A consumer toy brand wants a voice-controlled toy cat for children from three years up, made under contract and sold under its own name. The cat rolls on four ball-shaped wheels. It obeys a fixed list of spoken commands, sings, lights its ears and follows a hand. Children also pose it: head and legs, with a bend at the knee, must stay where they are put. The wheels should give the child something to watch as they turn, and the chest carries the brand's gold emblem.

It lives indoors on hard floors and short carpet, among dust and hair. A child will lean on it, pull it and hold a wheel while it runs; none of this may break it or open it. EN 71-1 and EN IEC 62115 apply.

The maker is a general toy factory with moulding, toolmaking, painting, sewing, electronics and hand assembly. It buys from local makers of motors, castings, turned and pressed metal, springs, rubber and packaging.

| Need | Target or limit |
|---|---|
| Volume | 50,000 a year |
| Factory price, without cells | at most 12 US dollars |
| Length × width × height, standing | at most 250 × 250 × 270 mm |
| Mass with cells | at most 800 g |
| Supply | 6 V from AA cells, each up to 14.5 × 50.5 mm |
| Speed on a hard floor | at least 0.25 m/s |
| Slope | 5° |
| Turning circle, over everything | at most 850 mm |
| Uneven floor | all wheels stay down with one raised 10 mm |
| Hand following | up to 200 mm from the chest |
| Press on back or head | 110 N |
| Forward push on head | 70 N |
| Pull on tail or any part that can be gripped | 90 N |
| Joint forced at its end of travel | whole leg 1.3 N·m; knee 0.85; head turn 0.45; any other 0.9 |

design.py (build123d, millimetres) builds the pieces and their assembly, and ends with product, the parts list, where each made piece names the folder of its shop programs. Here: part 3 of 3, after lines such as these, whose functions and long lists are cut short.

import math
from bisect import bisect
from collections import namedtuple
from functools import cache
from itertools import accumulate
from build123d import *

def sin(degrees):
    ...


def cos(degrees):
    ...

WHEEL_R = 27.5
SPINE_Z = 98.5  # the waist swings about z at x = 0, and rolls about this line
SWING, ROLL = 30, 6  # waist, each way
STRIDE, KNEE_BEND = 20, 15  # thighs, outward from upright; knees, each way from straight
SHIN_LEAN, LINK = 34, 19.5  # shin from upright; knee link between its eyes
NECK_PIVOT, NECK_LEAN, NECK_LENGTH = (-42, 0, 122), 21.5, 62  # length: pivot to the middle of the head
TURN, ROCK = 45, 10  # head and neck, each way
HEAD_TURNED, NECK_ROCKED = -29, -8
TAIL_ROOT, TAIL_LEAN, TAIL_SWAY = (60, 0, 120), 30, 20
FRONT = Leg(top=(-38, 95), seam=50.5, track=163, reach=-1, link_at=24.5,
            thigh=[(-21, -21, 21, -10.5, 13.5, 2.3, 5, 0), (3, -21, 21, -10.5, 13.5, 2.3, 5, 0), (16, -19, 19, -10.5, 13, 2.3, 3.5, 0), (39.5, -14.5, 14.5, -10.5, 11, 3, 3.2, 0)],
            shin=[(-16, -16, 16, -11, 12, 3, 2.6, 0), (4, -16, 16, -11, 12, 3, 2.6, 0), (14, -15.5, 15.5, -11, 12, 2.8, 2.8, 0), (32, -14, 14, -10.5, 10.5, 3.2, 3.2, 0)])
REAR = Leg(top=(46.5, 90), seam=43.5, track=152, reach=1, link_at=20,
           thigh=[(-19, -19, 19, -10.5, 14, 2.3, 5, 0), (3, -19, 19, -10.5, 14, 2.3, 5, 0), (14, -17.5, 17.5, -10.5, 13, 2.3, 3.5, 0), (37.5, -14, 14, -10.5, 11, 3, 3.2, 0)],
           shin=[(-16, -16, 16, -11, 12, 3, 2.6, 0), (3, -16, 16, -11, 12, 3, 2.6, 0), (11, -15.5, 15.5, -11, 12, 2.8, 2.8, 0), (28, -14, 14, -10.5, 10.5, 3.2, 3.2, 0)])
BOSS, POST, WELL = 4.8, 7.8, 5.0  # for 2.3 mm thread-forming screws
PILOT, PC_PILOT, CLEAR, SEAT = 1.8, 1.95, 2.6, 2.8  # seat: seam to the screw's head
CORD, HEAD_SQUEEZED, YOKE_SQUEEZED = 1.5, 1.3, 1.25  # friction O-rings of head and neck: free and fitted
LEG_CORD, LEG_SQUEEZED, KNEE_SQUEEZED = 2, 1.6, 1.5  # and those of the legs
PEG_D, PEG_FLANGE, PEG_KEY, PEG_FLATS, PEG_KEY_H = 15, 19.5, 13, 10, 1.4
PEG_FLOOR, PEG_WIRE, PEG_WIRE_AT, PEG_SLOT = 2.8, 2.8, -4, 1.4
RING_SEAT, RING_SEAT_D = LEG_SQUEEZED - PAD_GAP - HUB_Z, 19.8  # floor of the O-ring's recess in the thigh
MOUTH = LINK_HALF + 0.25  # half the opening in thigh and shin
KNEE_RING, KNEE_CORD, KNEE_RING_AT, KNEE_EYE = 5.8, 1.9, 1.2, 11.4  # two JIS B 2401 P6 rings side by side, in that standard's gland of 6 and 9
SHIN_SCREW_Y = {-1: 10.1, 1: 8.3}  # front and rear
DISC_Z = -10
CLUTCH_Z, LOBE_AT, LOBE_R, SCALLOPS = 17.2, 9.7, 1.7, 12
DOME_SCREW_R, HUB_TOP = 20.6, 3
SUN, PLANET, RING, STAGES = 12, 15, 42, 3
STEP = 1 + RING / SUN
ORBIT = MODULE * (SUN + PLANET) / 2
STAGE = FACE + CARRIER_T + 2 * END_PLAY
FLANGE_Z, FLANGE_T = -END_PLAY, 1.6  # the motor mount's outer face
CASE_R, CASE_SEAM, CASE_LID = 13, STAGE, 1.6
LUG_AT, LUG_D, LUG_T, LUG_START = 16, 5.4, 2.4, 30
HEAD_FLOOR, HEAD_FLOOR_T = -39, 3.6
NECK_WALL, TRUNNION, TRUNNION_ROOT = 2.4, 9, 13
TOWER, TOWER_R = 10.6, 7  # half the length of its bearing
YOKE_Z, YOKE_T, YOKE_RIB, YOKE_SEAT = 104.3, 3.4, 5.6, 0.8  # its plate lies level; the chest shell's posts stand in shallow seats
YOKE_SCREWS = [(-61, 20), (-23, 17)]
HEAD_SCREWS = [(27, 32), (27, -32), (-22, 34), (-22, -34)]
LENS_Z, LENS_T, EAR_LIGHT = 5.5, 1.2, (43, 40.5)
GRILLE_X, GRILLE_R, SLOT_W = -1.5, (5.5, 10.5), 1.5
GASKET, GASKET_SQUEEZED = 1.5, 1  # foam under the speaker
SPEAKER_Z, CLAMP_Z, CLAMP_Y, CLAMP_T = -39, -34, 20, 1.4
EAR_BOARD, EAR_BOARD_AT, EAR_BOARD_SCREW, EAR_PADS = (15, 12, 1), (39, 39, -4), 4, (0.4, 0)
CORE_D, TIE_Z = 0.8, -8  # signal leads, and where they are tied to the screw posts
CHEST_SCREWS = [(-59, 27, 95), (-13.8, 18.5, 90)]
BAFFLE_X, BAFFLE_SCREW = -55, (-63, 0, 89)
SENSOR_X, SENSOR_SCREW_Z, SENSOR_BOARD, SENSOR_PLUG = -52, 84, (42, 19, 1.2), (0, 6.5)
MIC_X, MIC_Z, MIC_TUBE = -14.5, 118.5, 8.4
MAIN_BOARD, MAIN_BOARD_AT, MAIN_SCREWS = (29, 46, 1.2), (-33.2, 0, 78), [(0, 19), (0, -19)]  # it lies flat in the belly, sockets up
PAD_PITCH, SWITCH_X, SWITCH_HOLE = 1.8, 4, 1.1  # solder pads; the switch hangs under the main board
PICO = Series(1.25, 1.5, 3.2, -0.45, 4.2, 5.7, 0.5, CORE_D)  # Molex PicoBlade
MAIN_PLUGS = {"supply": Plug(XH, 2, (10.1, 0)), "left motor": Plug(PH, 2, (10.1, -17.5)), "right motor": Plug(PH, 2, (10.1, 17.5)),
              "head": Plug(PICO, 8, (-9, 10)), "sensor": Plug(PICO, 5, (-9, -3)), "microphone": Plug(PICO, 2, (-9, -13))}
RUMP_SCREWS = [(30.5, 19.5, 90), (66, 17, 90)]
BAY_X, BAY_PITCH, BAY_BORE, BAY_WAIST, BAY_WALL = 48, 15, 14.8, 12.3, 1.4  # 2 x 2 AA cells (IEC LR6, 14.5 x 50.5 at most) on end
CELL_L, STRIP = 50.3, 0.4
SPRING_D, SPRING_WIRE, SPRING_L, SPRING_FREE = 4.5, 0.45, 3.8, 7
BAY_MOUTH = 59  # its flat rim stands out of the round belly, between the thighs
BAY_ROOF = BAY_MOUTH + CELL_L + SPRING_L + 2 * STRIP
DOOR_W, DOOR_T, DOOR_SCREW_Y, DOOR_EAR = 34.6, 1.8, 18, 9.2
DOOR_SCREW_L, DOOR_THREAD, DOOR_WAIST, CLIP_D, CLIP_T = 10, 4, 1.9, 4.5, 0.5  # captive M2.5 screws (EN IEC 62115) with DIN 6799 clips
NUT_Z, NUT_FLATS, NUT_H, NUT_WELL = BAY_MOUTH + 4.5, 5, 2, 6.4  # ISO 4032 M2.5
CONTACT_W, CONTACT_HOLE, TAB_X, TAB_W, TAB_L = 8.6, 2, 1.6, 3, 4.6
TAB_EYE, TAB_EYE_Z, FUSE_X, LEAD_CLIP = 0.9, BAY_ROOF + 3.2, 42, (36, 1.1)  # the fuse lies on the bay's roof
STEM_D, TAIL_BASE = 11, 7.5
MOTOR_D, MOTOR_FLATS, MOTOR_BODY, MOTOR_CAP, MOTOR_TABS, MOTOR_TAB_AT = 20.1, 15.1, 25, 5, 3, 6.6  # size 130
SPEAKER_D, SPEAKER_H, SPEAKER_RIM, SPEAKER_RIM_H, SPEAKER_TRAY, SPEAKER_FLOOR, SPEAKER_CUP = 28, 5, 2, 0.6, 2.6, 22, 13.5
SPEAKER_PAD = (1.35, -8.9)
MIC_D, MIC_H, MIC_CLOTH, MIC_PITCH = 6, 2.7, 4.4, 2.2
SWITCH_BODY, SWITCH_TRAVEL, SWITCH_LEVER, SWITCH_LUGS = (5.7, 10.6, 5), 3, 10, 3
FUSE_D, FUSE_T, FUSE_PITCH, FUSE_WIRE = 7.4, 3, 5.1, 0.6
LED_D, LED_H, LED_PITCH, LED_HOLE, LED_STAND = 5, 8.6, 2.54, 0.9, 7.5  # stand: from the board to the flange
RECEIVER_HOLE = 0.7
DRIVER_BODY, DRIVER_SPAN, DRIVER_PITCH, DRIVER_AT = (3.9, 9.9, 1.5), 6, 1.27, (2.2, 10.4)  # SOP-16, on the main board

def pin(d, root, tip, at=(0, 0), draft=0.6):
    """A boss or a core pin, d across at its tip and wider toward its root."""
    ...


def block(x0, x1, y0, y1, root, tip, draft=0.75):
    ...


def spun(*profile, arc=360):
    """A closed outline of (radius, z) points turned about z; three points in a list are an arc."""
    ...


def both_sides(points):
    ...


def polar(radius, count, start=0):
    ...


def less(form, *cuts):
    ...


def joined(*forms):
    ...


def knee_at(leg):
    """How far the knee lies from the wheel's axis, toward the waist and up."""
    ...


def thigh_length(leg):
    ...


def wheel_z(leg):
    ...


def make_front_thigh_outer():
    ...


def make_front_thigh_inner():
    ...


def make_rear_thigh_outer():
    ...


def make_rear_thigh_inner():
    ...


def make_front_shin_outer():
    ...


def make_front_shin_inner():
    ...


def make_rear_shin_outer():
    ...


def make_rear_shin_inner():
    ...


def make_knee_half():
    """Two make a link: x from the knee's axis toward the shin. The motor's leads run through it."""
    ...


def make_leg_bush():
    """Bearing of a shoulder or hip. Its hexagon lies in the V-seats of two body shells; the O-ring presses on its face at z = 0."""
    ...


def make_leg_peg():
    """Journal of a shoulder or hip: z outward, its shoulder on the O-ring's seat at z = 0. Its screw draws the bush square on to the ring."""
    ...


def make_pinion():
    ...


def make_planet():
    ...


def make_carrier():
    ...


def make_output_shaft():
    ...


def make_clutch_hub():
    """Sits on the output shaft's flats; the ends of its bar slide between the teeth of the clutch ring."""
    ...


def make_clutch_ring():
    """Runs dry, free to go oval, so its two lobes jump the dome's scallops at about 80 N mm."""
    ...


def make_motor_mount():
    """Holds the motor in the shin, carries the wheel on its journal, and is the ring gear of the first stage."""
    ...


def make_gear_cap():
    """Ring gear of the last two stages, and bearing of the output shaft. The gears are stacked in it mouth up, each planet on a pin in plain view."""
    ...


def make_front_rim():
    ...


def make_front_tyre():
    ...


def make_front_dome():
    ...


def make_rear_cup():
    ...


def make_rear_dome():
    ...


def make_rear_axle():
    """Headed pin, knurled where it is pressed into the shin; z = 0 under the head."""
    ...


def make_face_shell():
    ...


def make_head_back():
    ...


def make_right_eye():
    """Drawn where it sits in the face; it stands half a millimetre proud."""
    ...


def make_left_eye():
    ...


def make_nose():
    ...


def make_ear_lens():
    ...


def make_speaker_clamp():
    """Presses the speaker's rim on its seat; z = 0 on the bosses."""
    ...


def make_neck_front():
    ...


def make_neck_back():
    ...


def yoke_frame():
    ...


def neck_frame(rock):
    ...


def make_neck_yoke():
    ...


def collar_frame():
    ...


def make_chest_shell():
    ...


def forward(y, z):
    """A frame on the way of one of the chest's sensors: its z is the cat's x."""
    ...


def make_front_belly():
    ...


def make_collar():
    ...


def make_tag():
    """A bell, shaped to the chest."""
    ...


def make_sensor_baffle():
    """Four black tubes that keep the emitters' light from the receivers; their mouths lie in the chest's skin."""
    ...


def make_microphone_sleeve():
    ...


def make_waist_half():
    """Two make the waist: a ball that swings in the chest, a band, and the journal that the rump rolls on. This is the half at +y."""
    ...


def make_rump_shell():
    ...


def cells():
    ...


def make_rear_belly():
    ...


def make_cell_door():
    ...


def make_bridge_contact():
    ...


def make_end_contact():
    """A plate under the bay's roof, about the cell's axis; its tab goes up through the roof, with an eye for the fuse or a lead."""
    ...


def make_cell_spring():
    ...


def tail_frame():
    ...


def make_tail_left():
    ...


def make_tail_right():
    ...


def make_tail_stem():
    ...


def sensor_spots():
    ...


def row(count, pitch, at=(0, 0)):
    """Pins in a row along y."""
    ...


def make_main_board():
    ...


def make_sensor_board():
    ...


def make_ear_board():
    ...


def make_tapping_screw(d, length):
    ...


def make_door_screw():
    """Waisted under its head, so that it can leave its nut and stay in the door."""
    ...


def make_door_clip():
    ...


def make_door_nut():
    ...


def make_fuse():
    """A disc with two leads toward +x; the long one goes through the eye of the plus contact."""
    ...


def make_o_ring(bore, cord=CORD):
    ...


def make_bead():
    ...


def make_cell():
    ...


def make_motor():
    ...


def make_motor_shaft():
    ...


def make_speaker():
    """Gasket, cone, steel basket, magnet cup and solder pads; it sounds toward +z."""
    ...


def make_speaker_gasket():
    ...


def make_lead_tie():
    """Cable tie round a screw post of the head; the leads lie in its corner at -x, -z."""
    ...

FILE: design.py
def make_microphone():
    with BuildPart() as capsule:
        add(pin(MIC_D, 0, MIC_H, draft=0))
        fillet(capsule.edges().filter_by(GeomType.CIRCLE), 0.2)
        add(pin(MIC_CLOTH, MIC_H, MIC_H + 0.2, draft=0))
        add([pin(1.3, 0, -0.2, (side * MIC_PITCH / 2, 0), 0) for side in (1, -1)])
    return capsule.part


def make_switch():
    """Frame with three solder pins; the lever points to -z."""
    wide, long, high = SWITCH_BODY
    with BuildPart() as frame:
        add(block(-wide / 2, wide / 2, -long / 2, long / 2, 0, high, 0))
        add([block(-0.4, 0.4, y - 0.2, y + 0.2, high, high + SWITCH_LUGS, 0) for _, y in row(3, SWITCH_TRAVEL)])
        add(block(-1.55, 1.55, -1.5 - SWITCH_TRAVEL / 2, 1.5 + SWITCH_TRAVEL / 2, -1, 1, 0), mode=Mode.SUBTRACT)
        add(block(-2.05, 2.05, -3.1 - SWITCH_TRAVEL / 2, 3.1 + SWITCH_TRAVEL / 2, 0.5, 3, 0), mode=Mode.SUBTRACT)
    return frame.part


def make_switch_slider():
    with BuildPart() as slider:
        add(block(-2, 2, -3, 3, 0.55, 2.95, 0))
        add(block(-1.5, 1.5, -1.5, 1.5, 1, -SWITCH_LEVER, 0))
    return slider.part


def make_lamp_case(leads, hole):
    """5 mm case on long leads, for the emitters and the receivers; z = 0 under its flange."""
    r = LED_D / 2
    with BuildPart() as case:
        add(spun((0, 0), (r + 0.4, 0), (r + 0.4, 1), (r, 1), [(r, LED_H - r), (r * cos(45), LED_H - r + r * sin(45)), (0, LED_H)]))
        add([pin(hole - 0.25, 0, -LED_STAND - SENSOR_BOARD[2] - 1, (x, 0), 0) for _, x in row(leads, LED_PITCH / (leads - 1))])
    return case.part


def make_driver_chip():
    wide, long, high = DRIVER_BODY
    with BuildPart() as chip:
        add(block(-wide / 2, wide / 2, -long / 2, long / 2, 0.1, high, 0))
        add([block(-DRIVER_SPAN / 2, DRIVER_SPAN / 2, y - 0.2, y + 0.2, 0, 0.25, 0) for _, y in row(8, DRIVER_PITCH)])
    return chip.part


def housing(plug, inset, z0, z1):
    series = plug.series
    half, wide = (plug.ways - 1) / 2 * series.pitch + series.end - inset, series.wide / 2 - inset
    return block(series.offset - wide, series.offset + wide, -half, half, z0, z1, 0)


def plug_body(plug, grow):
    """What of a plug lies in its socket, with the key on one side."""
    series = plug.series
    key = block(series.offset, series.offset + math.copysign(series.wide / 2, series.offset), -0.5, 0.5, series.high / 2, series.mated, 0)
    return joined(housing(plug, series.wide / 8 - grow, series.high / 4, series.mated), key)


def make_socket(name):
    series, ways, _ = plug = MAIN_PLUGS[name]
    with BuildPart() as socket:
        add(less(housing(plug, 0, 0, series.high), plug_body(plug, 0)))
        add([pin(series.hole - 0.2, -MAIN_BOARD[2] - 1.2, series.high - 1, at, 0) for at in row(ways, series.pitch)])
    return socket.part


def make_plug(name):
    """Crimp housing; its contacts are left out."""
    series, ways, _ = plug = MAIN_PLUGS[name]
    with BuildPart() as crimp:
        add([plug_body(plug, 0.01), housing(plug, 0.1, series.mated - 1, series.mated)])
        add([pin(series.wire + 0.1, 0, series.mated, at, 0) for at in row(ways, series.pitch)], mode=Mode.SUBTRACT)
    return crimp.part


# ================================================================ where things stand
LEGS = {"front left": (FRONT, -1), "front right": (FRONT, 1), "rear left": (REAR, -1), "rear right": (REAR, 1)}
FLIP = Rot(180, 0, 0)


def leg_frames(leg, side):
    """Thigh, knee link, shin and wheel, each with z outward."""
    (x, z), y, out = leg.top, side * leg.seam, (0, side, 0)
    thigh = Plane((x, y, z), x_dir=(0, 0, -1), z_dir=out).location
    link = Plane((x, y, z - thigh_length(leg)), x_dir=(leg.reach * sin(KNEE_BEND), 0, -cos(KNEE_BEND)), z_dir=out).location
    shin = Plane((x + leg.reach * knee_at(leg)[0], y, WHEEL_R), x_dir=(-leg.reach * sin(SHIN_LEAN), 0, cos(SHIN_LEAN)), z_dir=out).location
    return thigh, link, shin, shin * Pos(0, 0, wheel_z(leg))


THIGHS, LINKS, SHINS, AXLES = zip(*(leg_frames(*leg) for leg in LEGS.values()))
DRIVES = [AXLES[0], AXLES[1] * Rot(0, 0, 180)]
MOTORS = [drive * Pos(0, 0, FLANGE_Z - FLANGE_T) for drive in DRIVES]
FRONT_WHEELS = [AXLES[0] * Rot(0, 0, 30), AXLES[1] * Rot(0, 0, -30)]
REAR_WHEELS = [AXLES[2] * Rot(0, 0, -60), AXLES[3] * Rot(0, 0, 60)]
BEADS = [Rot(0, 0, 180 + angle) * Pos(radius, 0, z) for radius, z, angles in ((20.7, -4.2, (-33, -11, 11, 33)), (18.6, 2.5, (-24, 0, 24))) for angle in angles]
YOKE, NECK = yoke_frame(), neck_frame(NECK_ROCKED)
HEAD = NECK * Rot(HEAD_TURNED, 0, 0) * Pos(NECK_LENGTH, 0, 0)
MAIN, SENSOR = Pos(MAIN_BOARD_AT), forward(0, SENSOR_SCREW_Z).location * Pos(0, 0, SENSOR_X)
SWITCH = MAIN * Pos(SWITCH_X, 0, -SWITCH_BODY[2])
SOCKETS = {name: MAIN * Pos(*plug.at, MAIN_BOARD[2]) for name, plug in MAIN_PLUGS.items()}
EAR_BOARDS = [HEAD * Pos(at) for at in both_sides([EAR_BOARD_AT])]
SPEAKER = HEAD * Pos(GRILLE_X, 0, SPEAKER_Z) * FLIP
TIES = [HEAD * Plane((x, y, TIE_Z), x_dir=(-1, 0, 0), z_dir=(0, y, 0)).location for x, y in HEAD_SCREWS[:3]]
MIC = Pos(MIC_X, 0, MIC_Z + 0.6)
WAIST = Pos(0, 0, SPINE_Z)
PORT_LEDS = [SENSOR * Pos(x, y, -LED_STAND) * FLIP for x, y in sensor_spots()]
FUSE = Pos(FUSE_X, (FUSE_PITCH - BAY_PITCH) / 2, TAB_EYE_Z)
CELL_FLOOR, CELL_TOP = BAY_MOUTH + STRIP, BAY_ROOF - STRIP
CELL_FEET = [Pos(x, y, CELL_TOP) * FLIP if k % 2 else Pos(x, y, CELL_FLOOR) for k, (x, y) in enumerate(cells())]  # where each spring stands, z toward its cell


def at(frame, *point):
    return [round(v, 3) for v in (frame * Pos(*point)).position]


def way(frame, *direction):
    return [round(v, 5) for v in (frame * Pos(*direction)).position - frame.position]


if __name__ == "__main__":
    screw_10, screw_8, screw_6, small_8, small_5 = (make_tapping_screw(*size) for size in ((2.3, 10), (2.3, 8), (2.3, 6), (2, 8), (2, 5)))
    front_thigh_outer, front_thigh_inner, front_shin_outer, front_shin_inner = make_front_thigh_outer(), make_front_thigh_inner(), make_front_shin_outer(), make_front_shin_inner()
    rear_thigh_outer, rear_thigh_inner, rear_shin_outer, rear_shin_inner = make_rear_thigh_outer(), make_rear_thigh_inner(), make_rear_shin_outer(), make_rear_shin_inner()
    knee_half, leg_peg, leg_bush, leg_ring, knee_ring = make_knee_half(), make_leg_peg(), make_leg_bush(), make_o_ring(PEG_D, LEG_CORD), make_o_ring(KNEE_RING, KNEE_CORD)
    motor, motor_shaft, motor_mount, gear_cap = make_motor(), make_motor_shaft(), make_motor_mount(), make_gear_cap()
    pinion, planet, carrier, output_shaft = make_pinion(), make_planet(), make_carrier(), make_output_shaft()
    clutch_hub, clutch_ring, lead_tie = make_clutch_hub(), make_clutch_ring(), make_lead_tie()
    front_rim, front_tyre, front_dome = make_front_rim(), make_front_tyre(), make_front_dome()
    rear_cup, rear_dome, rear_axle, bead = make_rear_cup(), make_rear_dome(), make_rear_axle(), make_bead()
    waist_half, ear_lens, ear_board = make_waist_half(), make_ear_lens(), make_ear_board()
    receiver, emitter, motor_socket, motor_plug = make_lamp_case(3, RECEIVER_HOLE), make_lamp_case(2, LED_HOLE), make_socket("left motor"), make_plug("left motor")
    cell, cell_spring, bridge_contact, end_contact = make_cell(), make_cell_spring(), make_bridge_contact(), make_end_contact()
    door_nut, door_screw, door_clip = make_door_nut(), make_door_screw(), make_door_clip()
    assembly = Compound(children=[
        Location() * make_front_belly(),  # Front belly-1
        Location() * make_chest_shell(),  # Chest shell-1
        collar_frame() * make_collar(),  # Collar-1
        Location() * make_tag(),  # Tag-1
        *[Pos(x, y, z - SEAT) * FLIP * screw_8 for x, y, z in both_sides(CHEST_SCREWS)],  # Chest screw
        MIC * make_microphone_sleeve(),  # Microphone sleeve-1
        MIC * make_microphone(),  # Microphone-1
        SWITCH * make_switch(),  # Switch-1
        SWITCH * Pos(0, -SWITCH_TRAVEL / 2, 0) * make_switch_slider(),  # Switch slider-1
        Location() * make_sensor_baffle(),  # Sensor baffle-1
        Pos(BAFFLE_SCREW) * Pos(0, 0, 1.6) * screw_8,  # Baffle screw-1
        SENSOR * make_sensor_board(),  # Sensor board-1
        SENSOR * Pos(0, 0, SENSOR_BOARD[2]) * screw_6,  # Sensor screw-1
        *[place * receiver for place in PORT_LEDS[:2]],  # Infrared receiver
        *[place * emitter for place in PORT_LEDS[2:]],  # Infrared emitter
        YOKE * make_neck_yoke(),  # Neck yoke-1
        *[Pos(x, y, YOKE_Z - YOKE_T) * FLIP * screw_10 for x, y in both_sides(YOKE_SCREWS)],  # Yoke screw
        MAIN * make_main_board(),  # Main board-1
        *[MAIN * Pos(x, y, MAIN_BOARD[2]) * screw_6 for x, y in MAIN_SCREWS],  # Main board screw
        MAIN * Pos(*DRIVER_AT, MAIN_BOARD[2]) * make_driver_chip(),  # Driver chip-1
        SOCKETS["supply"] * make_socket("supply"),  # Supply socket-1
        SOCKETS["supply"] * make_plug("supply"),  # Supply plug-1
        *[SOCKETS[f"{side} motor"] * motor_socket for side in ("left", "right")],  # Drive socket
        *[SOCKETS[f"{side} motor"] * motor_plug for side in ("left", "right")],  # Drive plug
        SOCKETS["head"] * make_socket("head"),  # Head socket-1
        SOCKETS["head"] * make_plug("head"),  # Head plug-1
        SOCKETS["sensor"] * make_socket("sensor"),  # Sensor socket-1
        SOCKETS["sensor"] * make_plug("sensor"),  # Sensor plug-1
        SOCKETS["microphone"] * make_socket("microphone"),  # Voice socket-1
        SOCKETS["microphone"] * make_plug("microphone"),  # Voice plug-1
        NECK * Pos(0, 0, -TOWER - YOKE_SQUEEZED / 2) * make_o_ring(TRUNNION),  # Yoke ring-1
        NECK * make_neck_front(),  # Neck front-1
        NECK * make_neck_back(),  # Neck back-1
        NECK * Pos(0, 0, -SEAT) * FLIP * screw_8,  # Neck screw-1
        NECK * Pos(NECK_LENGTH + HEAD_FLOOR + HEAD_FLOOR_T / 2, 0, 0) * Rot(0, 90, 0) * make_o_ring(22),  # Head ring-1

        HEAD * make_face_shell(),  # Face shell-1
        HEAD * make_head_back(),  # Head back-1
        *[HEAD * Pos(x, y, -SEAT) * FLIP * screw_8 for x, y in HEAD_SCREWS],  # Head screw
        HEAD * make_right_eye(),  # Right eye-1
        HEAD * make_left_eye(),  # Left eye-1
        HEAD * make_nose(),  # Nose-1
        *[HEAD * turn * ear_lens for turn in (Location(), Pos(0, 0, 2 * LENS_Z + LENS_T) * FLIP)],  # Ear lens
        *[place * ear_board for place in EAR_BOARDS],  # Ear board
        *[place * Pos(-EAR_BOARD_SCREW, 0, EAR_BOARD[2]) * small_5 for place in EAR_BOARDS],  # Ear screw
        *[place * lead_tie for place in TIES],  # Cable tie
        HEAD * Pos(GRILLE_X, 0, SPEAKER_Z - GASKET_SQUEEZED) * make_speaker_gasket(),  # Speaker gasket-1
        SPEAKER * make_speaker(),  # Speaker-1
        HEAD * Pos(GRILLE_X, 0, CLAMP_Z) * make_speaker_clamp(),  # Speaker clamp-1
        *[HEAD * Pos(x, y, CLAMP_Z + CLAMP_T) * screw_6 for x, y in both_sides([(GRILLE_X, CLAMP_Y)])],  # Speaker screw
        *[WAIST * turn * waist_half for turn in (Location(), FLIP)],  # Waist half
        Location() * make_rear_belly(),  # Rear belly-1
        Location() * make_rump_shell(),  # Rump shell-1
        *[Pos(x, y, z - SEAT) * FLIP * screw_8 for x, y, z in both_sides(RUMP_SCREWS)],  # Rump screw
        Location() * make_cell_door(),  # Cell door-1
        *[Pos(x, y, NUT_Z) * door_nut for x, y in both_sides([(BAY_X, DOOR_SCREW_Y)])],  # Door nut
        *[Pos(x, y, BAY_MOUTH) * door_clip for x, y in both_sides([(BAY_X, DOOR_SCREW_Y)])],  # Door clip
        *[Pos(x, y, BAY_MOUTH - DOOR_T) * FLIP * door_screw for x, y in both_sides([(BAY_X, DOOR_SCREW_Y)])],  # Door screw
        *[place * bridge_contact for place in (Pos(BAY_X, -BAY_PITCH / 2, BAY_MOUTH), Pos(BAY_X, BAY_PITCH / 2, BAY_MOUTH), Pos(BAY_X - BAY_PITCH / 2, 0, CELL_TOP) * Rot(0, 0, 90))],  # Bridge contact
        *[Pos(x, y, CELL_TOP) * end_contact for x, y in cells()[::3]],  # End contact
        FUSE * make_fuse(),  # Fuse-1
        *[foot * cell_spring for foot in CELL_FEET],  # Cell spring
        *[foot * Pos(0, 0, SPRING_L) * cell for foot in CELL_FEET],  # Cell
        Location() * make_tail_stem(),  # Tail stem-1
        tail_frame() * make_tail_left(),  # Tail left-1
        tail_frame() * make_tail_right(),  # Tail right-1
        *[thigh * front_thigh_outer for thigh in THIGHS[:2]],  # Front thigh outer
        *[thigh * front_thigh_inner for thigh in THIGHS[:2]],  # Front thigh inner
        *[thigh * rear_thigh_outer for thigh in THIGHS[2:]],  # Rear thigh outer
        *[thigh * rear_thigh_inner for thigh in THIGHS[2:]],  # Rear thigh inner
        *[thigh * Pos(0, 0, RING_SEAT) * leg_peg for thigh in THIGHS],  # Leg peg
        *[thigh * Pos(0, 0, RING_SEAT - LEG_SQUEEZED) * leg_bush for thigh in THIGHS],  # Leg bush
        *[thigh * Pos(0, 0, RING_SEAT + PEG_KEY_H - PEG_FLOOR) * FLIP * screw_8 for thigh in THIGHS],  # Peg screw
        *[thigh * Pos(0, 0, RING_SEAT - LEG_SQUEEZED / 2) * leg_ring for thigh in THIGHS],  # Leg ring
        *[link * turn * knee_half for link in LINKS for turn in (Location(), FLIP)],  # Knee half
        *[link * Pos(0, 0, side * KNEE_RING_AT) * knee_ring for link in LINKS for side in (1, -1)],  # Knee ring
        *[link * Pos(0, 0, -MOUTH - 2) * FLIP * screw_8 for link in LINKS],  # Knee screw
        *[shin * front_shin_outer for shin in SHINS[:2]],  # Front shin outer
        *[shin * front_shin_inner for shin in SHINS[:2]],  # Front shin inner
        *[shin * rear_shin_outer for shin in SHINS[2:]],  # Rear shin outer
        *[shin * rear_shin_inner for shin in SHINS[2:]],  # Rear shin inner
        *[shin * Pos(0, side * SHIN_SCREW_Y[leg.reach], -SEAT) * FLIP * screw_8 for shin, (leg, _) in zip(SHINS, LEGS.values()) for side in (1, -1)],  # Shin screw
        *[drive * motor_mount for drive in DRIVES],  # Motor mount
        *[place * motor for place in MOTORS],  # Motor
        *[place * motor_shaft for place in MOTORS],  # Motor shaft
        *[drive * pinion for drive in DRIVES],  # Pinion
        *[drive * Rot(0, 0, 120 * k) * Pos(ORBIT, 0, stage * STAGE) * planet for drive in DRIVES for stage in range(STAGES) for k in range(3)],  # Planet
        *[drive * Pos(0, 0, stage * STAGE) * carrier for drive in DRIVES for stage in range(STAGES - 1)],  # Carrier
        *[drive * Pos(0, 0, (STAGES - 1) * STAGE) * output_shaft for drive in DRIVES],  # Output shaft
        *[drive * gear_cap for drive in DRIVES],  # Gear cap
        *[drive * Pos(x, y, CASE_SEAM + LUG_T) * small_8 for drive in DRIVES for x, y in polar(LUG_AT, 3, LUG_START)],  # Gear cap screw
        *[drive * Pos(0, 0, CLUTCH_Z) * clutch_hub for drive in DRIVES],  # Clutch hub
        *[drive * Pos(0, 0, CLUTCH_Z) * clutch_ring for drive in DRIVES],  # Clutch ring
        *[wheel * front_rim for wheel in FRONT_WHEELS],  # Front rim
        *[wheel * front_tyre for wheel in FRONT_WHEELS],  # Front tyre
        *[wheel * front_dome for wheel in FRONT_WHEELS],  # Front dome
        *[wheel * Pos(0, 0, HUB_TOP + 0.3) * rear_axle for wheel in REAR_WHEELS],  # Rear axle
        *[wheel * rear_cup for wheel in REAR_WHEELS],  # Rear cup
        *[wheel * rear_dome for wheel in REAR_WHEELS],  # Rear dome
        *[wheel * Pos(x, y, DISC_Z) * FLIP * screw_8 for wheel in REAR_WHEELS for x, y in polar(DOME_SCREW_R, 3)],  # Dome screw
        *[wheel * place * bead for wheel in REAR_WHEELS for place in BEADS[:4]],  # Orange bead
        *[wheel * place * bead for wheel in REAR_WHEELS for place in BEADS[4:]],  # Red bead
    ])

    def copies(name, count, set_number=0):
        return [f"{name}-{set_number * count + k + 1}" for k in range(count)]

    def made(material, finish, *names, **more):
        return {name: {"folder": name.lower().replace(" ", "_"), "material": material, "finish": finish, **more} for name in names}

    def bought(what, *names, **more):
        return {name: {"bought": what, **more} for name in names}

    def put(names, source, travel=30):
        return {"put": [names] if isinstance(names, str) else names, "from": list(source), "travel": travel}

    def group(name, first, *steps):
        return {"group": name, "steps": [{"put": [first] if isinstance(first, str) else first}, *steps]}

    def hinge(name, on, moves, frame, axis=(0, 0, 1), **more):
        return {"name": name, "type": "hinge", "on": on, "moves": moves, "at": at(frame, 0, 0, 0), "axis": way(frame, *axis), **more}

    def stop(joint, span, *pairs):
        return [{"joint": joint, "at": end, "between": pairs[-k]} for k, end in enumerate(span)]

    WHITE, PINK, GREY, SMOKE = "#f4f4f6 plastic", "#f2559f plastic", "#77777a plastic", "clear smoky grey"
    pieces = {
        **made("ABS", WHITE, "Chest shell", "Rump shell", "Face shell", "Head back", "Neck front", "Neck back", "Neck yoke", "Speaker clamp", "Tail left", "Tail right", "Leg bush",
               *(f"{end} {limb} {half}" for end in ("Front", "Rear") for limb in ("thigh", "shin") for half in ("outer", "inner"))),
        **made("ABS", PINK, "Front belly", "Waist half", "Nose", "Front rim", "Rear cup"), **made("ABS", PINK, "Rear belly", "Cell door", set=True),
        **made("ABS", "#26262c plastic", "Knee half", "Collar", "Sensor baffle"),
        **made("PA6", GREY, "Motor mount", "Gear cap"),
        **made("ABS", "gold", "Tag"), **made("ABS", "#1f9a55 plastic", "Right eye"), **made("ABS", "#1668c8 plastic", "Left eye"),
        **made("PC", SMOKE, "Front dome", "Rear dome"), **made("PC", "#ee3f6e plastic", "Ear lens"),  # the lenses are translucent
        **made("acetal (POM)", "white plastic", "Leg peg", "Pinion", "Planet", "Carrier", "Output shaft"), **made("acetal (POM)", GREY, "Clutch hub", "Clutch ring"),
        **made("TPE", "#f87dba plastic", "Front tyre"), **made("TPE", PINK, "Tail stem"), **made("silicone", "black rubber", "Microphone sleeve"),
        **made("cold-heading steel C10C", "zinc steel", "Rear axle"), **made("brass C260", "nickel", "Bridge contact", "End contact"), **made("spring steel", "nickel", "Cell spring"),
        **made("FR4", "green", "Main board", "Sensor board", "Ear board"),
        **bought("TAPPING 2.3x8", "Chest screw", "Rump screw", "Head screw", "Neck screw", "Peg screw", "Knee screw", "Shin screw", "Dome screw", "Baffle screw"),
        **bought("TAPPING 2.3x10", "Yoke screw"), **bought("TAPPING 2.3x6", "Main board screw", "Sensor screw", "Speaker screw"),
        **bought("TAPPING 2x8", "Gear cap screw"), **bought("TAPPING 2x5", "Ear screw"),
        **bought("captive pan head screw M2.5 x 10, waist 1.9, thread 4 long", "Door screw", material="steel", finish="zinc steel", grams=0.5,
                 threads=[{"male": True, "d": 2.5, "pitch": 0.45, "from": [0, 0, DOOR_THREAD - DOOR_SCREW_L], "to": [0, 0, -DOOR_SCREW_L]}]),
        **bought("DIN6799 1.9", "Door clip"), **bought("ISO4032 M2.5", "Door nut"), **bought("CELL AA", "Cell", grams=23),
        **bought("resettable fuse (PTC), radial, holds 1.1 A, 16 V", "Fuse", material="epoxy", finish="#d9a520 plastic", grams=0.3),
        **bought("ORING 15x2", "Leg ring"), **bought("ORING 5.8x1.9", "Knee ring"), **bought("ORING 9x1.5", "Yoke ring"), **bought("ORING 22x1.5", "Head ring"),
        **bought("small brushed DC motor 130, 6 V, 12500 rpm", "Motor", material="steel", finish="zinc steel", grams=16.6),
        **bought("small brushed DC motor 130, 6 V, 12500 rpm", "Motor shaft", material="steel", finish="steel", grams=0.27),
        **bought("toy speaker, 28 mm round, 8 ohm 0.5 W", "Speaker", material="zinc steel", finish="zinc steel", grams=5.5),
        **bought("self-adhesive foam ring 28 x 24.6 x 1.5", "Speaker gasket", material="foam", finish="black rubber", grams=0.03),
        **bought("cable tie 2.5 x 100, nylon, 80 N", "Cable tie", material="pa66", finish="natural white nylon", grams=0.3, flexible=True),
        **bought("electret microphone, 6 mm round, -42 dB", "Microphone", material="aluminium", finish="aluminium", grams=0.25),
        **bought("slide switch SPDT with solder pins, 10.6 x 5.7, 3 mm travel, lever 10, 6 V 2 A", "Switch", material="steel", finish="zinc steel", grams=0.8),
        **bought("slide switch SPDT with solder pins, 10.6 x 5.7, 3 mm travel, lever 10, 6 V 2 A", "Switch slider", material="POM", finish="black plastic", grams=0.2),
        **bought("infrared LED 5 mm, 940 nm, 50 mA", "Infrared emitter", material="epoxy", finish="#1c2030 plastic", grams=0.3),
        **bought("infrared receiver module, 38 kHz, with gain control and daylight filter, 5 mm round case, 2.5 to 5.5 V", "Infrared receiver", material="epoxy", finish="black plastic", grams=0.3),
        **bought("dual H-bridge MX1616, SOP-16, 2 to 9.6 V, 1.3 A a bridge", "Driver chip", material="epoxy", finish="black plastic", grams=0.13),
        **{f"{name} {half}": {"bought": f"{series} {part}", "material": "pa66", "finish": "natural white nylon", "grams": grams}
           for name, series, grams in (("Supply", "JST XH 2-way 3 A", 0.2), ("Drive", "JST PH 2-way 2 A", 0.1), ("Head", "PicoBlade 8-way 1 A", 0.12), ("Sensor", "PicoBlade 5-way 1 A", 0.08),
                                       ("Voice", "PicoBlade 2-way 1 A", 0.04)) for half, part in (("socket", "upright header"), ("plug", "crimp housing"))},
        **bought("plastic bead 7.5 mm", "Orange bead", material="PS", finish="#f28a1e plastic", grams=0.23, rattles=True),
        **bought("plastic bead 7.5 mm", "Red bead", material="PS", finish="#d81a3c plastic", grams=0.23, rattles=True),
    }

    # ---- trunk, head and tail
    UP, DOWN, BACK, AHEAD = (0, 0, 1), (0, 0, -1), (1, 0, 0), (-1, 0, 0)
    rock_span, turn_span = [-ROCK - NECK_ROCKED, ROCK - NECK_ROCKED], [-TURN - HEAD_TURNED, TURN - HEAD_TURNED]
    bodies = {
        "chest": ["Front belly-1", *copies("Leg bush", 2)],
        "slider": ["Switch slider-1"],
        "neck": ["Neck front-1", "Neck back-1", "Neck screw-1", "Yoke ring-1", "Head ring-1"],
        "head": ["Face shell-1", "Head back-1", "Right eye-1", "Left eye-1", "Nose-1", "Speaker-1", "Speaker gasket-1", "Speaker clamp-1", *copies("Head screw", 4), *copies("Cable tie", 3),
                 *(c for name in ("Ear lens", "Ear board", "Ear screw", "Speaker screw") for c in copies(name, 2))],
        "waist": copies("Waist half", 2),
        "rump": ["Rear belly-1", "Rump shell-1", "Cell door-1", "Fuse-1", *copies("Bridge contact", 3), *copies("Leg bush", 2, 1),
                 *(c for name in ("Door nut", "Door screw", "Door clip", "End contact") for c in copies(name, 2)), *(c for name in ("Rump screw", "Cell spring", "Cell") for c in copies(name, 4))],
        "stem": ["Tail stem-1"],
        "tail": ["Tail left-1", "Tail right-1"],
    }
    joints = [
        {"name": "power", "type": "slide", "on": "chest", "moves": "slider", "at": at(SWITCH, 0, 0, 0), "axis": [0, 1, 0], "range": [0, SWITCH_TRAVEL]},
        hinge("neck rock", "chest", "neck", NECK, (0, 0, -1), range=rock_span, holds_by=["Yoke ring-1", "Neck yoke-1"]),
        hinge("head turn", "neck", "head", HEAD, (1, 0, 0), range=turn_span, holds_by=["Head ring-1", "Face shell-1"]),  # the ring is greased, and bears on both shells of the head
        hinge("waist swing", "chest", "waist", WAIST, range=[-SWING, SWING]),
        hinge("waist roll", "waist", "rump", WAIST, (1, 0, 0), range=[-ROLL, ROLL], lifted=True),  # it rolls as the wheels follow an uneven floor
        hinge("tail sway", "rump", "stem", tail_frame() * Pos(TAIL_BASE / 2, 0, 0), (0, 1, 0), range=[-TAIL_SWAY, TAIL_SWAY], flexes="Tail stem-1"),
        hinge("tail turn", "stem", "tail", tail_frame(), (1, 0, 0), holds_by=["Tail stem-1", "Tail left-1"]),
    ]
    stops = [*stop("neck rock", rock_span, ["Neck front-1", "Neck yoke-1"]), *stop("head turn", turn_span, ["Head back-1", "Neck back-1"]),
             *stop("waist swing", (-SWING, SWING), ["Waist half-2", "Front belly-1"], ["Waist half-1", "Front belly-1"]),
             *stop("waist roll", (-ROLL, ROLL), ["Rump shell-1", "Waist half-1"], ["Rump shell-1", "Waist half-2"])]
    sockets = ["Supply socket-1", *copies("Drive socket", 2), "Head socket-1", "Sensor socket-1", "Voice socket-1"]
    joins = [["Collar-1", "Chest shell-1", "glue"], ["Tag-1", "Chest shell-1", "glue"], ["Microphone sleeve-1", "Chest shell-1", "press"], ["Microphone-1", "Microphone sleeve-1", "press"],
             *([c, "Sensor board-1", "solder"] for c in copies("Infrared receiver", 2) + copies("Infrared emitter", 2)),
             *([c, "Main board-1", "solder"] for c in (*sockets, "Switch-1", "Driver chip-1")), *([c.replace("socket", "plug"), c, "press"] for c in sockets),
             *([c, "Face shell-1", "glue"] for c in ("Right eye-1", "Left eye-1", "Nose-1", *copies("Ear lens", 2))),
             ["Waist half-1", "Waist half-2", "glue"], ["Tail left-1", "Tail right-1", "glue"], ["Tail stem-1", "Rump shell-1", "snap"], ["Speaker gasket-1", "Head back-1", "glue"],
             *([c, "Head back-1", "tie"] for c in copies("Cable tie", 3)),
             *(["Rear belly-1", c, "stake"] for c in copies("Door nut", 2)), ["Fuse-1", "End contact-1", "solder"],
             *(["Rear belly-1", c, "stake"] for c in ("Bridge contact-3", *copies("End contact", 2))), *(["Cell door-1", c, "stake"] for c in copies("Bridge contact", 2)),
             *([spring, plate, "solder"] for spring, plate in zip(copies("Cell spring", 4), ("Bridge contact-1", "Bridge contact-3", "Bridge contact-2", "End contact-2")))]
    couples, drives, order = [], [], []

    # ---- legs
    for k, (name, (leg, side)) in enumerate(LEGS.items()):
        end, n, pair = "Front" if leg is FRONT else "Rear", k + 1, k % 2
        own = lambda piece: f"{piece}-{pair + 1}"
        thigh, shin, wheel, top, knee = f"{name} thigh", f"{name} shin", f"{name} wheel", f"{name[name.index(' ') + 1:]} {'shoulder' if leg is FRONT else 'hip'}", f"{name} knee"
        out, inward, halves, rings, belly = (0, side, 0), (0, -side, 0), copies("Knee half", 2, k), copies("Knee ring", 2, k), f"{end} belly-1"
        bodies[thigh] = [own(f"{end} thigh outer"), own(f"{end} thigh inner"), f"Leg peg-{n}", f"Peg screw-{n}", f"Leg ring-{n}", f"Knee screw-{n}"]
        bodies[shin] = [*halves, *rings, own(f"{end} shin outer"), own(f"{end} shin inner"), *copies("Shin screw", 2, k)]
        joints += [hinge(top, "chest" if leg is FRONT else "rump", thigh, THIGHS[k], (0, 0, leg.reach * -side), range=[0, STRIDE], holds_by=[f"Leg ring-{n}", f"Leg bush-{n}"], lifted=True),
                   hinge(knee, thigh, shin, LINKS[k], (0, 0, leg.reach * side), range=[0, 2 * KNEE_BEND], holds_by=[rings[0], own(f"{end} thigh outer")], lifted=True),
                   hinge(wheel, shin, wheel, AXLES[k], (0, 0, -side))]
        stops += stop(top, (0, STRIDE), [own(f"{end} thigh inner"), belly]) + stop(knee, (0, 2 * KNEE_BEND), [halves[1], own(f"{end} thigh inner")])
        joins.append([*halves, "press"])  # only until thigh and shin shut them in
        order.append(group(f"{name} link", halves[1], put(rings[1], out), put(rings[0], out), put(halves[0], out)))
        if leg is FRONT:
            planets, carriers = copies("Planet", 3 * STAGES, k), copies("Carrier", STAGES - 1, k)
            suns, spiders = [own("Pinion"), *carriers], [*carriers, own("Output shaft")]
            shafts = [f"{name} rotor", *(f"{name} carrier {stage + 1}" for stage in range(STAGES - 1)), wheel]
            bodies[shin] += [own("Motor mount"), own("Motor"), own("Gear cap"), *copies("Gear cap screw", 3, k)]
            bodies[wheel] = [own(piece) for piece in ("Output shaft", "Clutch hub", "Clutch ring", "Front dome", "Front rim", "Front tyre")]  # the dome slips on the ring in overload
            bodies[shafts[0]] = [own("Motor shaft"), own("Pinion")]
            bodies.update({shaft: [c] for shaft, c in zip(shafts[1:], carriers)})
            joints += [hinge(shaft, shin, shaft, DRIVES[k] * Pos(0, 0, stage * STAGE), (0, 0, -side)) for stage, shaft in enumerate(shafts[:-1])]
            gearing = []
            for stage in reversed(range(STAGES)):
                trio, ring = planets[3 * stage:3 * stage + 3], own("Gear cap" if stage else "Motor mount")
                for j, c in enumerate(trio):
                    spin = f"{name} planet {3 * stage + j + 1}"
                    bodies[spin] = [c]
                    joints.append(hinge(spin, shafts[stage + 1], spin, DRIVES[k] * Rot(0, 0, 120 * j) * Pos(ORBIT, 0, stage * STAGE), (0, 0, -side)))
                    couples.append({"follows": spin, "drive": shafts[stage + 1], "ratio": -RING / PLANET, "between": [c, ring], "planet": True})
                couples.append({"follows": shafts[stage], "drive": shafts[stage + 1], "ratio": STEP, "between": [suns[stage], trio[0]], "planet": True})
                gearing += [put(spiders[stage], inward), put(trio, inward)]
            joins += [[own("Pinion"), own("Motor shaft"), "press"], [own("Front dome"), own("Front rim"), "snap"]]
            # 0.7 N mm at the motor x 91 x 0.72 for three stages; the clutch limits the peak
            drives.append({"joint": wheel, "by": [own("Motor"), own("Motor shaft")], "rated": 0.045, "peak": 0.08, "speed": 600})
            order += [group(f"{name} motor", own("Motor mount"), put([own("Motor"), own("Motor shaft")], inward, 45), put(own("Pinion"), out)),
                      group(f"{name} drive", own("Gear cap"), *gearing, put(f"@{name} motor", inward), put(copies("Gear cap screw", 3, k), out), put(own("Front rim"), inward, 55))]
            hub = [put(f"@{name} drive", out, 45)]
            foot = [put(own("Clutch hub"), out), put(own("Clutch ring"), out), put(own("Front tyre"), out, 40), put(own("Front dome"), out)]
        else:
            beads = copies("Orange bead", 4, pair), copies("Red bead", 3, pair)
            bodies[shin].append(own("Rear axle"))
            bodies[wheel] = [own("Rear cup"), own("Rear dome"), *copies("Dome screw", 3, pair), *beads[0], *beads[1]]
            joins.append([own("Rear axle"), own("Rear shin outer"), "press"])
            hub = [put(own("Rear cup"), out), put(own("Rear axle"), out, 40), put(beads[0], out), *(put(c, out) for c in beads[1]), put(own("Rear dome"), out), put(copies("Dome screw", 3, pair), inward, 12)]
            foot = []
        order.append(group(f"{name} peg", f"Leg peg-{n}", put(f"Leg bush-{n}", out), put(f"Leg ring-{n}", out)))
        order.append(group(f"{name} leg", own(f"{end} shin outer"), *hub, put(f"@{name} link", inward), put(own(f"{end} shin inner"), inward), put(copies("Shin screw", 2, k), inward), *foot,
                           put(own(f"{end} thigh outer"), out), put(own(f"{end} thigh inner"), inward), put(f"Knee screw-{n}", inward),
                           put(f"@{name} peg", inward), put(f"Peg screw-{n}", inward)))

    # ---- order of assembly
    # Legs, hindquarters, sensor and top (chest shell, neck and head) are built and tested aside. Their leads come with the plugs crimped on: they are soldered at the bench
    # and laid between the halves, and the head's plug drops down the neck. All are plugged from above into the open belly, the top's two while it is held 45 mm up.
    facing, behind = way(HEAD, 0, 0, 1), way(HEAD, 0, 0, -1)
    neck_front, neck_back, neck_up = way(NECK, 0, 0, 1), way(NECK, 0, 0, -1), way(NECK, 1, 0, 0)
    order += [
        group("waist", "Waist half-1", put("Waist half-2", (0, -1, 0))),
        group("roof bridge", "Bridge contact-3", put("Cell spring-2", DOWN)),
        group("minus contact", "End contact-2", put("Cell spring-4", DOWN)),
        group("left bridge", "Bridge contact-1", put("Cell spring-1", UP)),
        group("right bridge", "Bridge contact-2", put("Cell spring-3", UP)),
        group("door", "Cell door-1", put("@left bridge", UP), put("@right bridge", UP), put(copies("Door screw", 2), DOWN, 15), put(copies("Door clip", 2), AHEAD, 5)),
        group("rump top", "Rump shell-1", {"put": ["Tail stem-1"], "path": [[0, 0, -3], way(tail_frame(), -35, 0, 0)]}, put("Tail right-1", (0, 1, 0)), put("Tail left-1", (0, -1, 0))),
        group("hindquarters", "Rear belly-1", put(copies("Door nut", 2), UP, 60), put("@roof bridge", DOWN, 70), put("End contact-1", DOWN, 70), put("@minus contact", DOWN, 70),
              {"put": ["Fuse-1"], "path": [[-1.5, 0, 0], [0, 0, 20]]},
              put("@rear left leg", UP, 15), put("@rear right leg", UP, 15), put("@waist", UP, 45), put("@rump top", UP, 45), put(copies("Rump screw", 4), DOWN, 40)),
        group("sensor", "Sensor board-1", put(copies("Infrared receiver", 2) + copies("Infrared emitter", 2), AHEAD), put("Sensor baffle-1", AHEAD), put("Sensor screw-1", BACK)),
        group("board", "Main board-1", put(["Driver chip-1", *sockets], UP), put(["Switch-1", "Switch slider-1"], DOWN)),
        group("back of neck", "Neck back-1", put("Yoke ring-1", neck_front)),
        group("neck", "Neck yoke-1", {"put": ["Neck front-1"], "path": [way(NECK, 0, 0, TOWER + 1), way(NECK, 30, 0, 0)]}, put("@back of neck", neck_back), put("Neck screw-1", neck_back)),
        group("microphone", "Microphone sleeve-1", put("Microphone-1", DOWN)),
        group("face", "Face shell-1", put(["Right eye-1", "Left eye-1", "Nose-1", *copies("Ear lens", 2)], facing)),
        group("back of head", "Head back-1", put("Speaker gasket-1", facing, 50), put("Speaker-1", facing, 50), put("Speaker clamp-1", facing, 50), put(copies("Speaker screw", 2), facing, 50),
              put(copies("Ear board", 2), facing), put(copies("Ear screw", 2), facing), {"put": copies("Cable tie", 3), "in_place": "tied"}),
        group("top", "Chest shell-1", put("Collar-1", way(collar_frame(), 0, 0, 1)), put("Tag-1", AHEAD), put("@microphone", DOWN, 40),
              put("@neck", DOWN, 70), put(copies("Yoke screw", 4), DOWN), put("Head ring-1", neck_up),
              put("@face", facing, 40), put("@back of head", behind, 40), put(copies("Head screw", 4), behind, 45)),
        {"put": ["Front belly-1"]}, {"put": ["@sensor"], "path": [[10, 0, 0], [0, 0, 35]]}, put("Baffle screw-1", UP),
        put("@board", UP, 45), put(copies("Main board screw", 2), UP), put("Sensor plug-1", UP),
        put("@front left leg", UP, 20), put("@front right leg", UP, 20), put(copies("Drive plug", 2), UP), put("@hindquarters", UP, 30), put("Supply plug-1", UP),
        put(["Head plug-1", "Voice plug-1"], UP), put("@top", UP, 45), put(copies("Chest screw", 4), DOWN, 40),
        put(copies("Cell", 4), DOWN, 60), put("@door", DOWN, 15),
    ]

    # ---- leads
    def lead(d, colour, *runs):
        """A lead along runs of (body, frame, points)."""
        spots = [(owner, Vector(at(frame, *point))) for owner, frame, points in runs for point in points]
        chords = [(b - a).normalized() for (_, a), (_, b) in zip(spots, spots[1:])]
        ways = [a + b for a, b in zip(chords[:1] + chords, chords + chords[-1:])]
        return {"d": d, "finish": f"{colour} plastic", "through": [[owner, list(spot), [round(v, 3) for v in heading.normalized()]] for (owner, spot), heading in zip(spots, ways)]}

    def plug(name, number):
        """Straight down into a plug, to one of its pins."""
        series, ways, _ = MAIN_PLUGS[name]
        return "chest", SOCKETS[name], [(*row(ways, series.pitch)[number - 1], z) for z in (series.mated + 1.5, series.mated - 0.5, series.high - 1)]

    def abreast(points, across, up):
        """A core's way beside the middle of its loom."""
        headings = [Vector(b) - Vector(a) for a, b in zip(points[:1] + points, points[1:] + points[-1:])]
        sides = [Vector(-heading.Y, heading.X).normalized() for heading in headings]
        return [tuple(Vector(point) + side * across + heading.normalized().cross(side) * up) for point, heading, side in zip(points, headings, sides)]

    def head_loom(number):
        """Down the neck, past the yoke's tower and round a service loop over the main board."""
        across, up = (((number - 1) // 2 - 1.5) * CORE_D, ((number - 1) % 2 - 0.5) * CORE_D)
        loop = [(-31.5, -13.5, 93.5), (-34, -19, 91.5), (-39.5, -18, 91.5), (-40.5, -11, 92.5), (-37, -3, 92), (-33.5, 5, 91), (-30.5, 15, 89.5), (-34.5, 19.5, 89.5), (-39.5, 18, 92)]
        return [("neck", NECK, [(28, up - 1, -across), (19, up - 3.5, -across), (12, up - 6.8, -across)]), ("chest", YOKE, [(across, up - 9.8, z) for z in (2, -10, -22)]),
                ("chest", WORLD, [*abreast(loop, across, up), (-41.3, 11.5 + 0.8 * row(8, PICO.pitch)[number - 1][1], 90.5)]), plug("head", number)]

    def under_tie(post, core):
        """Along a screw post of the head, toward its back, in the corner of the tie."""
        (x, y), corner = post, POST / 2 - 0.3
        return [(x + corner - 0.85 * (core < 0), y - math.copysign(corner - 0.85 * (core > 0), y), TIE_Z + up) for up in (4, 2, 0, -2, -4)]

    WORLD, cables = Location(), []
    from_fuse, from_tab = ("rump", FUSE, [(6, FUSE_PITCH / 2, 0), (3.8, 4.2, 0), (0.5, 5.3, 0)]), ("rump", WORLD, [(BAY_X + TAB_X, BAY_PITCH / 2, TAB_EYE_Z), (46, 6.4, 117.1), (41, 2.4, 117)])
    for side, colour, start, number in ((-1, "red", from_fuse, 1), (1, "black", from_tab, 2)):
        y = LEAD_CLIP[1] + side / 2
        cables.append(lead(1, colour, start, ("rump", WORLD, [(LEAD_CLIP[0], y, 116.8), (32, y, 115.8), (28.5, side * 1.5, 111.5), (26.5, side * 2, 104), (21, side * 2, 99.5)]),
                           ("waist", WAIST, [(12, side * 2, -1.5), (2, side * 2.5, 2.5), (-8, side, 0)]),
                           ("chest", WORLD, [(-15, side * 2.5, 95.5), (-19, side * 7.5, 89.5), (-26.5, side * 9.5, 89.5), (-28.5, side * 5.5, 94), (-25.5, side * 2, 94)]), plug("supply", number)))
    for k, (name, side) in enumerate((("left", -1), ("right", 1))):
        for pole, colour in ((1, "red"), (-1, "black")):
            tab, z = (pole * MOTOR_TAB_AT, 0, wheel_z(FRONT) + FLANGE_Z - FLANGE_T - MOTOR_BODY - MOTOR_TABS), 0.6 * pole
            from_tab = [tab, (9.5, 0, 0.2)] if pole > 0 else [tab, (-6, 1.6, -1.5), (-3, 4.1, -2.8), (2, 4.3, -2.6), (8, 2, -1.4)]
            cables.append(lead(1, colour, (f"front {name} shin", SHINS[k], from_tab),
                               (f"front {name} shin", LINKS[k], [(x, -side * y, z) for x, y in ((29, 2), (23, 3.5), (17, 6.2), (10, 7.2), (2, 7.3), (-3.6, 6.2), (-7.5, 3.2))]),
                               (f"front {name} thigh", THIGHS[k], [(15, z, -0.5), (7, 3.5 * pole, -1), (0.5, 4.6 * pole, -2), (-3.5, 2.2 * pole, -5), (PEG_WIRE_AT, z, -9), (PEG_WIRE_AT, z, -14), (PEG_WIRE_AT, z, -19)]),
                               ("chest", WORLD, [(-36 + z, side * 27, 97), (-32 + z, side * 25.5, 92.5), (-29, side * 24.5 - z, 92), (-24.5, side * 19.5 - pole, 92)]), plug(f"{name} motor", 1 + (pole < 0))))
        for core, colour, number in ((-1, "red", 1), (0, "black", 5), (1, "blue", 3)):
            apart = core * CORE_D
            cables.append(lead(CORE_D, colour, ("head", EAR_BOARDS[1 - k], [(EAR_PADS[0], core * PAD_PITCH, EAR_BOARD[2]), (-0.2, core * PAD_PITCH - side, 4.2)]),
                               ("head", HEAD, [(35.8, side * 34 + apart, 2.2), (32, side * 29.8 + apart, 0.2), *under_tie(HEAD_SCREWS[1 - k], core),
                                               (28.5, side * 25.5 + apart, -16.5), (20.5, side * 20.5 + apart, -15.5), (-10, side * 13 + apart, -2), (-24, side * 4 + apart, 1)]),
                               *head_loom(number + k)))
    for pole, colour in ((1, "red"), (-1, "black")):
        half = PICO.pitch / 2 * pole
        cables.append(lead(CORE_D, colour, ("head", SPEAKER, [(pole * SPEAKER_PAD[0], SPEAKER_PAD[1], -SPEAKER_TRAY - 1.3), (pole, SPEAKER_PAD[1], -9)]),
                           ("head", HEAD, [(-8, 16 + half, -24), (-16.5, 27.5 + half, -18), *under_tie(HEAD_SCREWS[2], pole)[::-1],
                                           (-18, 27 + half, 0.5), (-17.5, 18 + half, 1), (-20, 6 + half, -1), (-28, 1 + half, -1)]), *head_loom(7 + (pole > 0))))
        loop = [(-20, 6.5, 110.5), (-26, 10.5, 107.5), (-31, 12, 105), (-31.5, 13.5, 99), (-29, 13, 92), (-28, 9, 87.5), (-28.5, -4, 86.5), (-29.5, -15, 86.5), (-34, -22.5, 87), (-40, -21, 89), (-41, -15.5, 89.5)]
        cables.append(lead(CORE_D, colour, ("chest", MIC, [(-pole * MIC_PITCH / 2, 0, -0.2), (-pole - 0.6, 1, -3.2)]), ("chest", WORLD, abreast(loop, pole * CORE_D / 2, 0)), plug("microphone", 1 + (pole > 0))))
    for core, colour in zip(range(-2, 3), ("white", "red", "black", "yellow", "green")):
        rising = [(core * PAD_PITCH, SENSOR_PLUG[1], SENSOR_BOARD[2]), *((x + core * PICO.pitch, y, z) for x, y, z in ((-0.7, 7.5, 4), (-1.8, 8.5, 7), (-2.7, 6.8, 9.5)))]
        cables.append(lead(CORE_D, colour, ("chest", SENSOR, rising), plug("sensor", core + 3)))
    wheels = [f"{name} wheel" for name in LEGS]
    stretch = {joint["name"]: 26 if "knee" in joint["name"] else STRIDE for joint in joints if joint["name"].endswith(("shoulder", "hip", "knee"))}
    product = {
        "name": "Voice-controlled robot cat",
        "yearly": 50000,
        "pieces": pieces, "bodies": bodies, "joins": joins, "joints": joints, "stops": stops, "couples": couples, "drives": drives, "order": order,
        # 6 V: four AA cells in series; the resettable fuse (1.1 A) sits on their plus contact. By the waist to J1, then the slide switch (the only stop: it cuts everything).
        #   0.9 A with both clutches slipping; 1.8 A for a moment as both motors start. Pips keep a reversed cell off its contact, and a diode trips the fuse.
        #   Motors: MX1616 (1.3 A a bridge, with its own gate drive and dead time), pulsed to set the speed; J2 and J3, 26 AWG pairs through shoulder peg, thigh, knee link and shin. No brakes or encoders.
        #   Speaker, 0.2 A: a transistor and 22 ohm (J4, two of eight cores through the neck). Infrared emitters, 22 mA, and the receivers' own regulator (J5, five cores to the sensor board).
        # 3.3 V, 50 mA: a low-dropout MCP1703A behind a diode and 220 uF; on cells of 1.2 V it keeps 2.9 V with both motors stalled, and the speech chip runs from 2.4.
        #   Ear lights (J4, three cores each); microphone (J6, pair), biased through a filter of 1 k and 47 uF.
        "cables": cables,
        "springs": [{"copy": c, "from": ["rump", at(foot, 0, 0, 0)], "to": ["rump", at(foot, 0, 0, SPRING_L)]} for c, foot in zip(copies("Cell spring", 4), CELL_FEET)],
        "rolls": {"along": list(AHEAD), "wheels": [[joint, tyre] for joint, tyre in zip(wheels, copies("Front tyre", 2) + copies("Rear cup", 2))]},
        "show": [{"move": {"head turn": -HEAD_TURNED, "neck rock": -NECK_ROCKED}, "seconds": 0.6}, {"light": True, "seconds": 0.3},
                 {"move": {"roll": 180, "tail sway": TAIL_SWAY}, "seconds": 1.1},
                 {"move": {"waist swing": SWING, "tail sway": -TAIL_SWAY, "head turn": turn_span[1], "neck rock": rock_span[1]}, "seconds": 0.8},
                 {"move": {"waist swing": -SWING, "tail sway": TAIL_SWAY, "head turn": turn_span[0], "neck rock": rock_span[0]}, "seconds": 1},
                 {"move": {"roll": 0, "waist swing": 0, "tail sway": 0, "head turn": 0, "neck rock": 0}, "seconds": 1.1},
                 {"move": stretch, "seconds": 0.7}, {"move": dict.fromkeys(stretch, 0), "seconds": 0.7}],
        "spec": {"size": [220, 220, 240], "grams": 692, "volts": 6,
                 "loads": [*({"on": c, "newtons": 55, "way": list(DOWN)} for c in ("Chest shell-1", "Rump shell-1")),  # a child leans on it with the 110 N of EN 71-1
                           {"on": "Face shell-1", "newtons": 110, "way": list(DOWN), "at": at(HEAD, 42, 0, 5)}, {"on": "Head back-1", "newtons": 70, "way": list(AHEAD)},  # or on its head, or pushes that
                           {"on": "Tail left-1", "newtons": 90, "way": way(tail_frame(), 1, 0, 0)},  # or pulls its tail
                           *({"joint": joint, "newton_metres": torque} for joint, torque in  # or forces a joint against its stop
                             (("left shoulder", 1.3), ("front left knee", 0.85), ("waist swing", 0.9), ("neck rock", 0.9), ("head turn", 0.45)))]},
    }
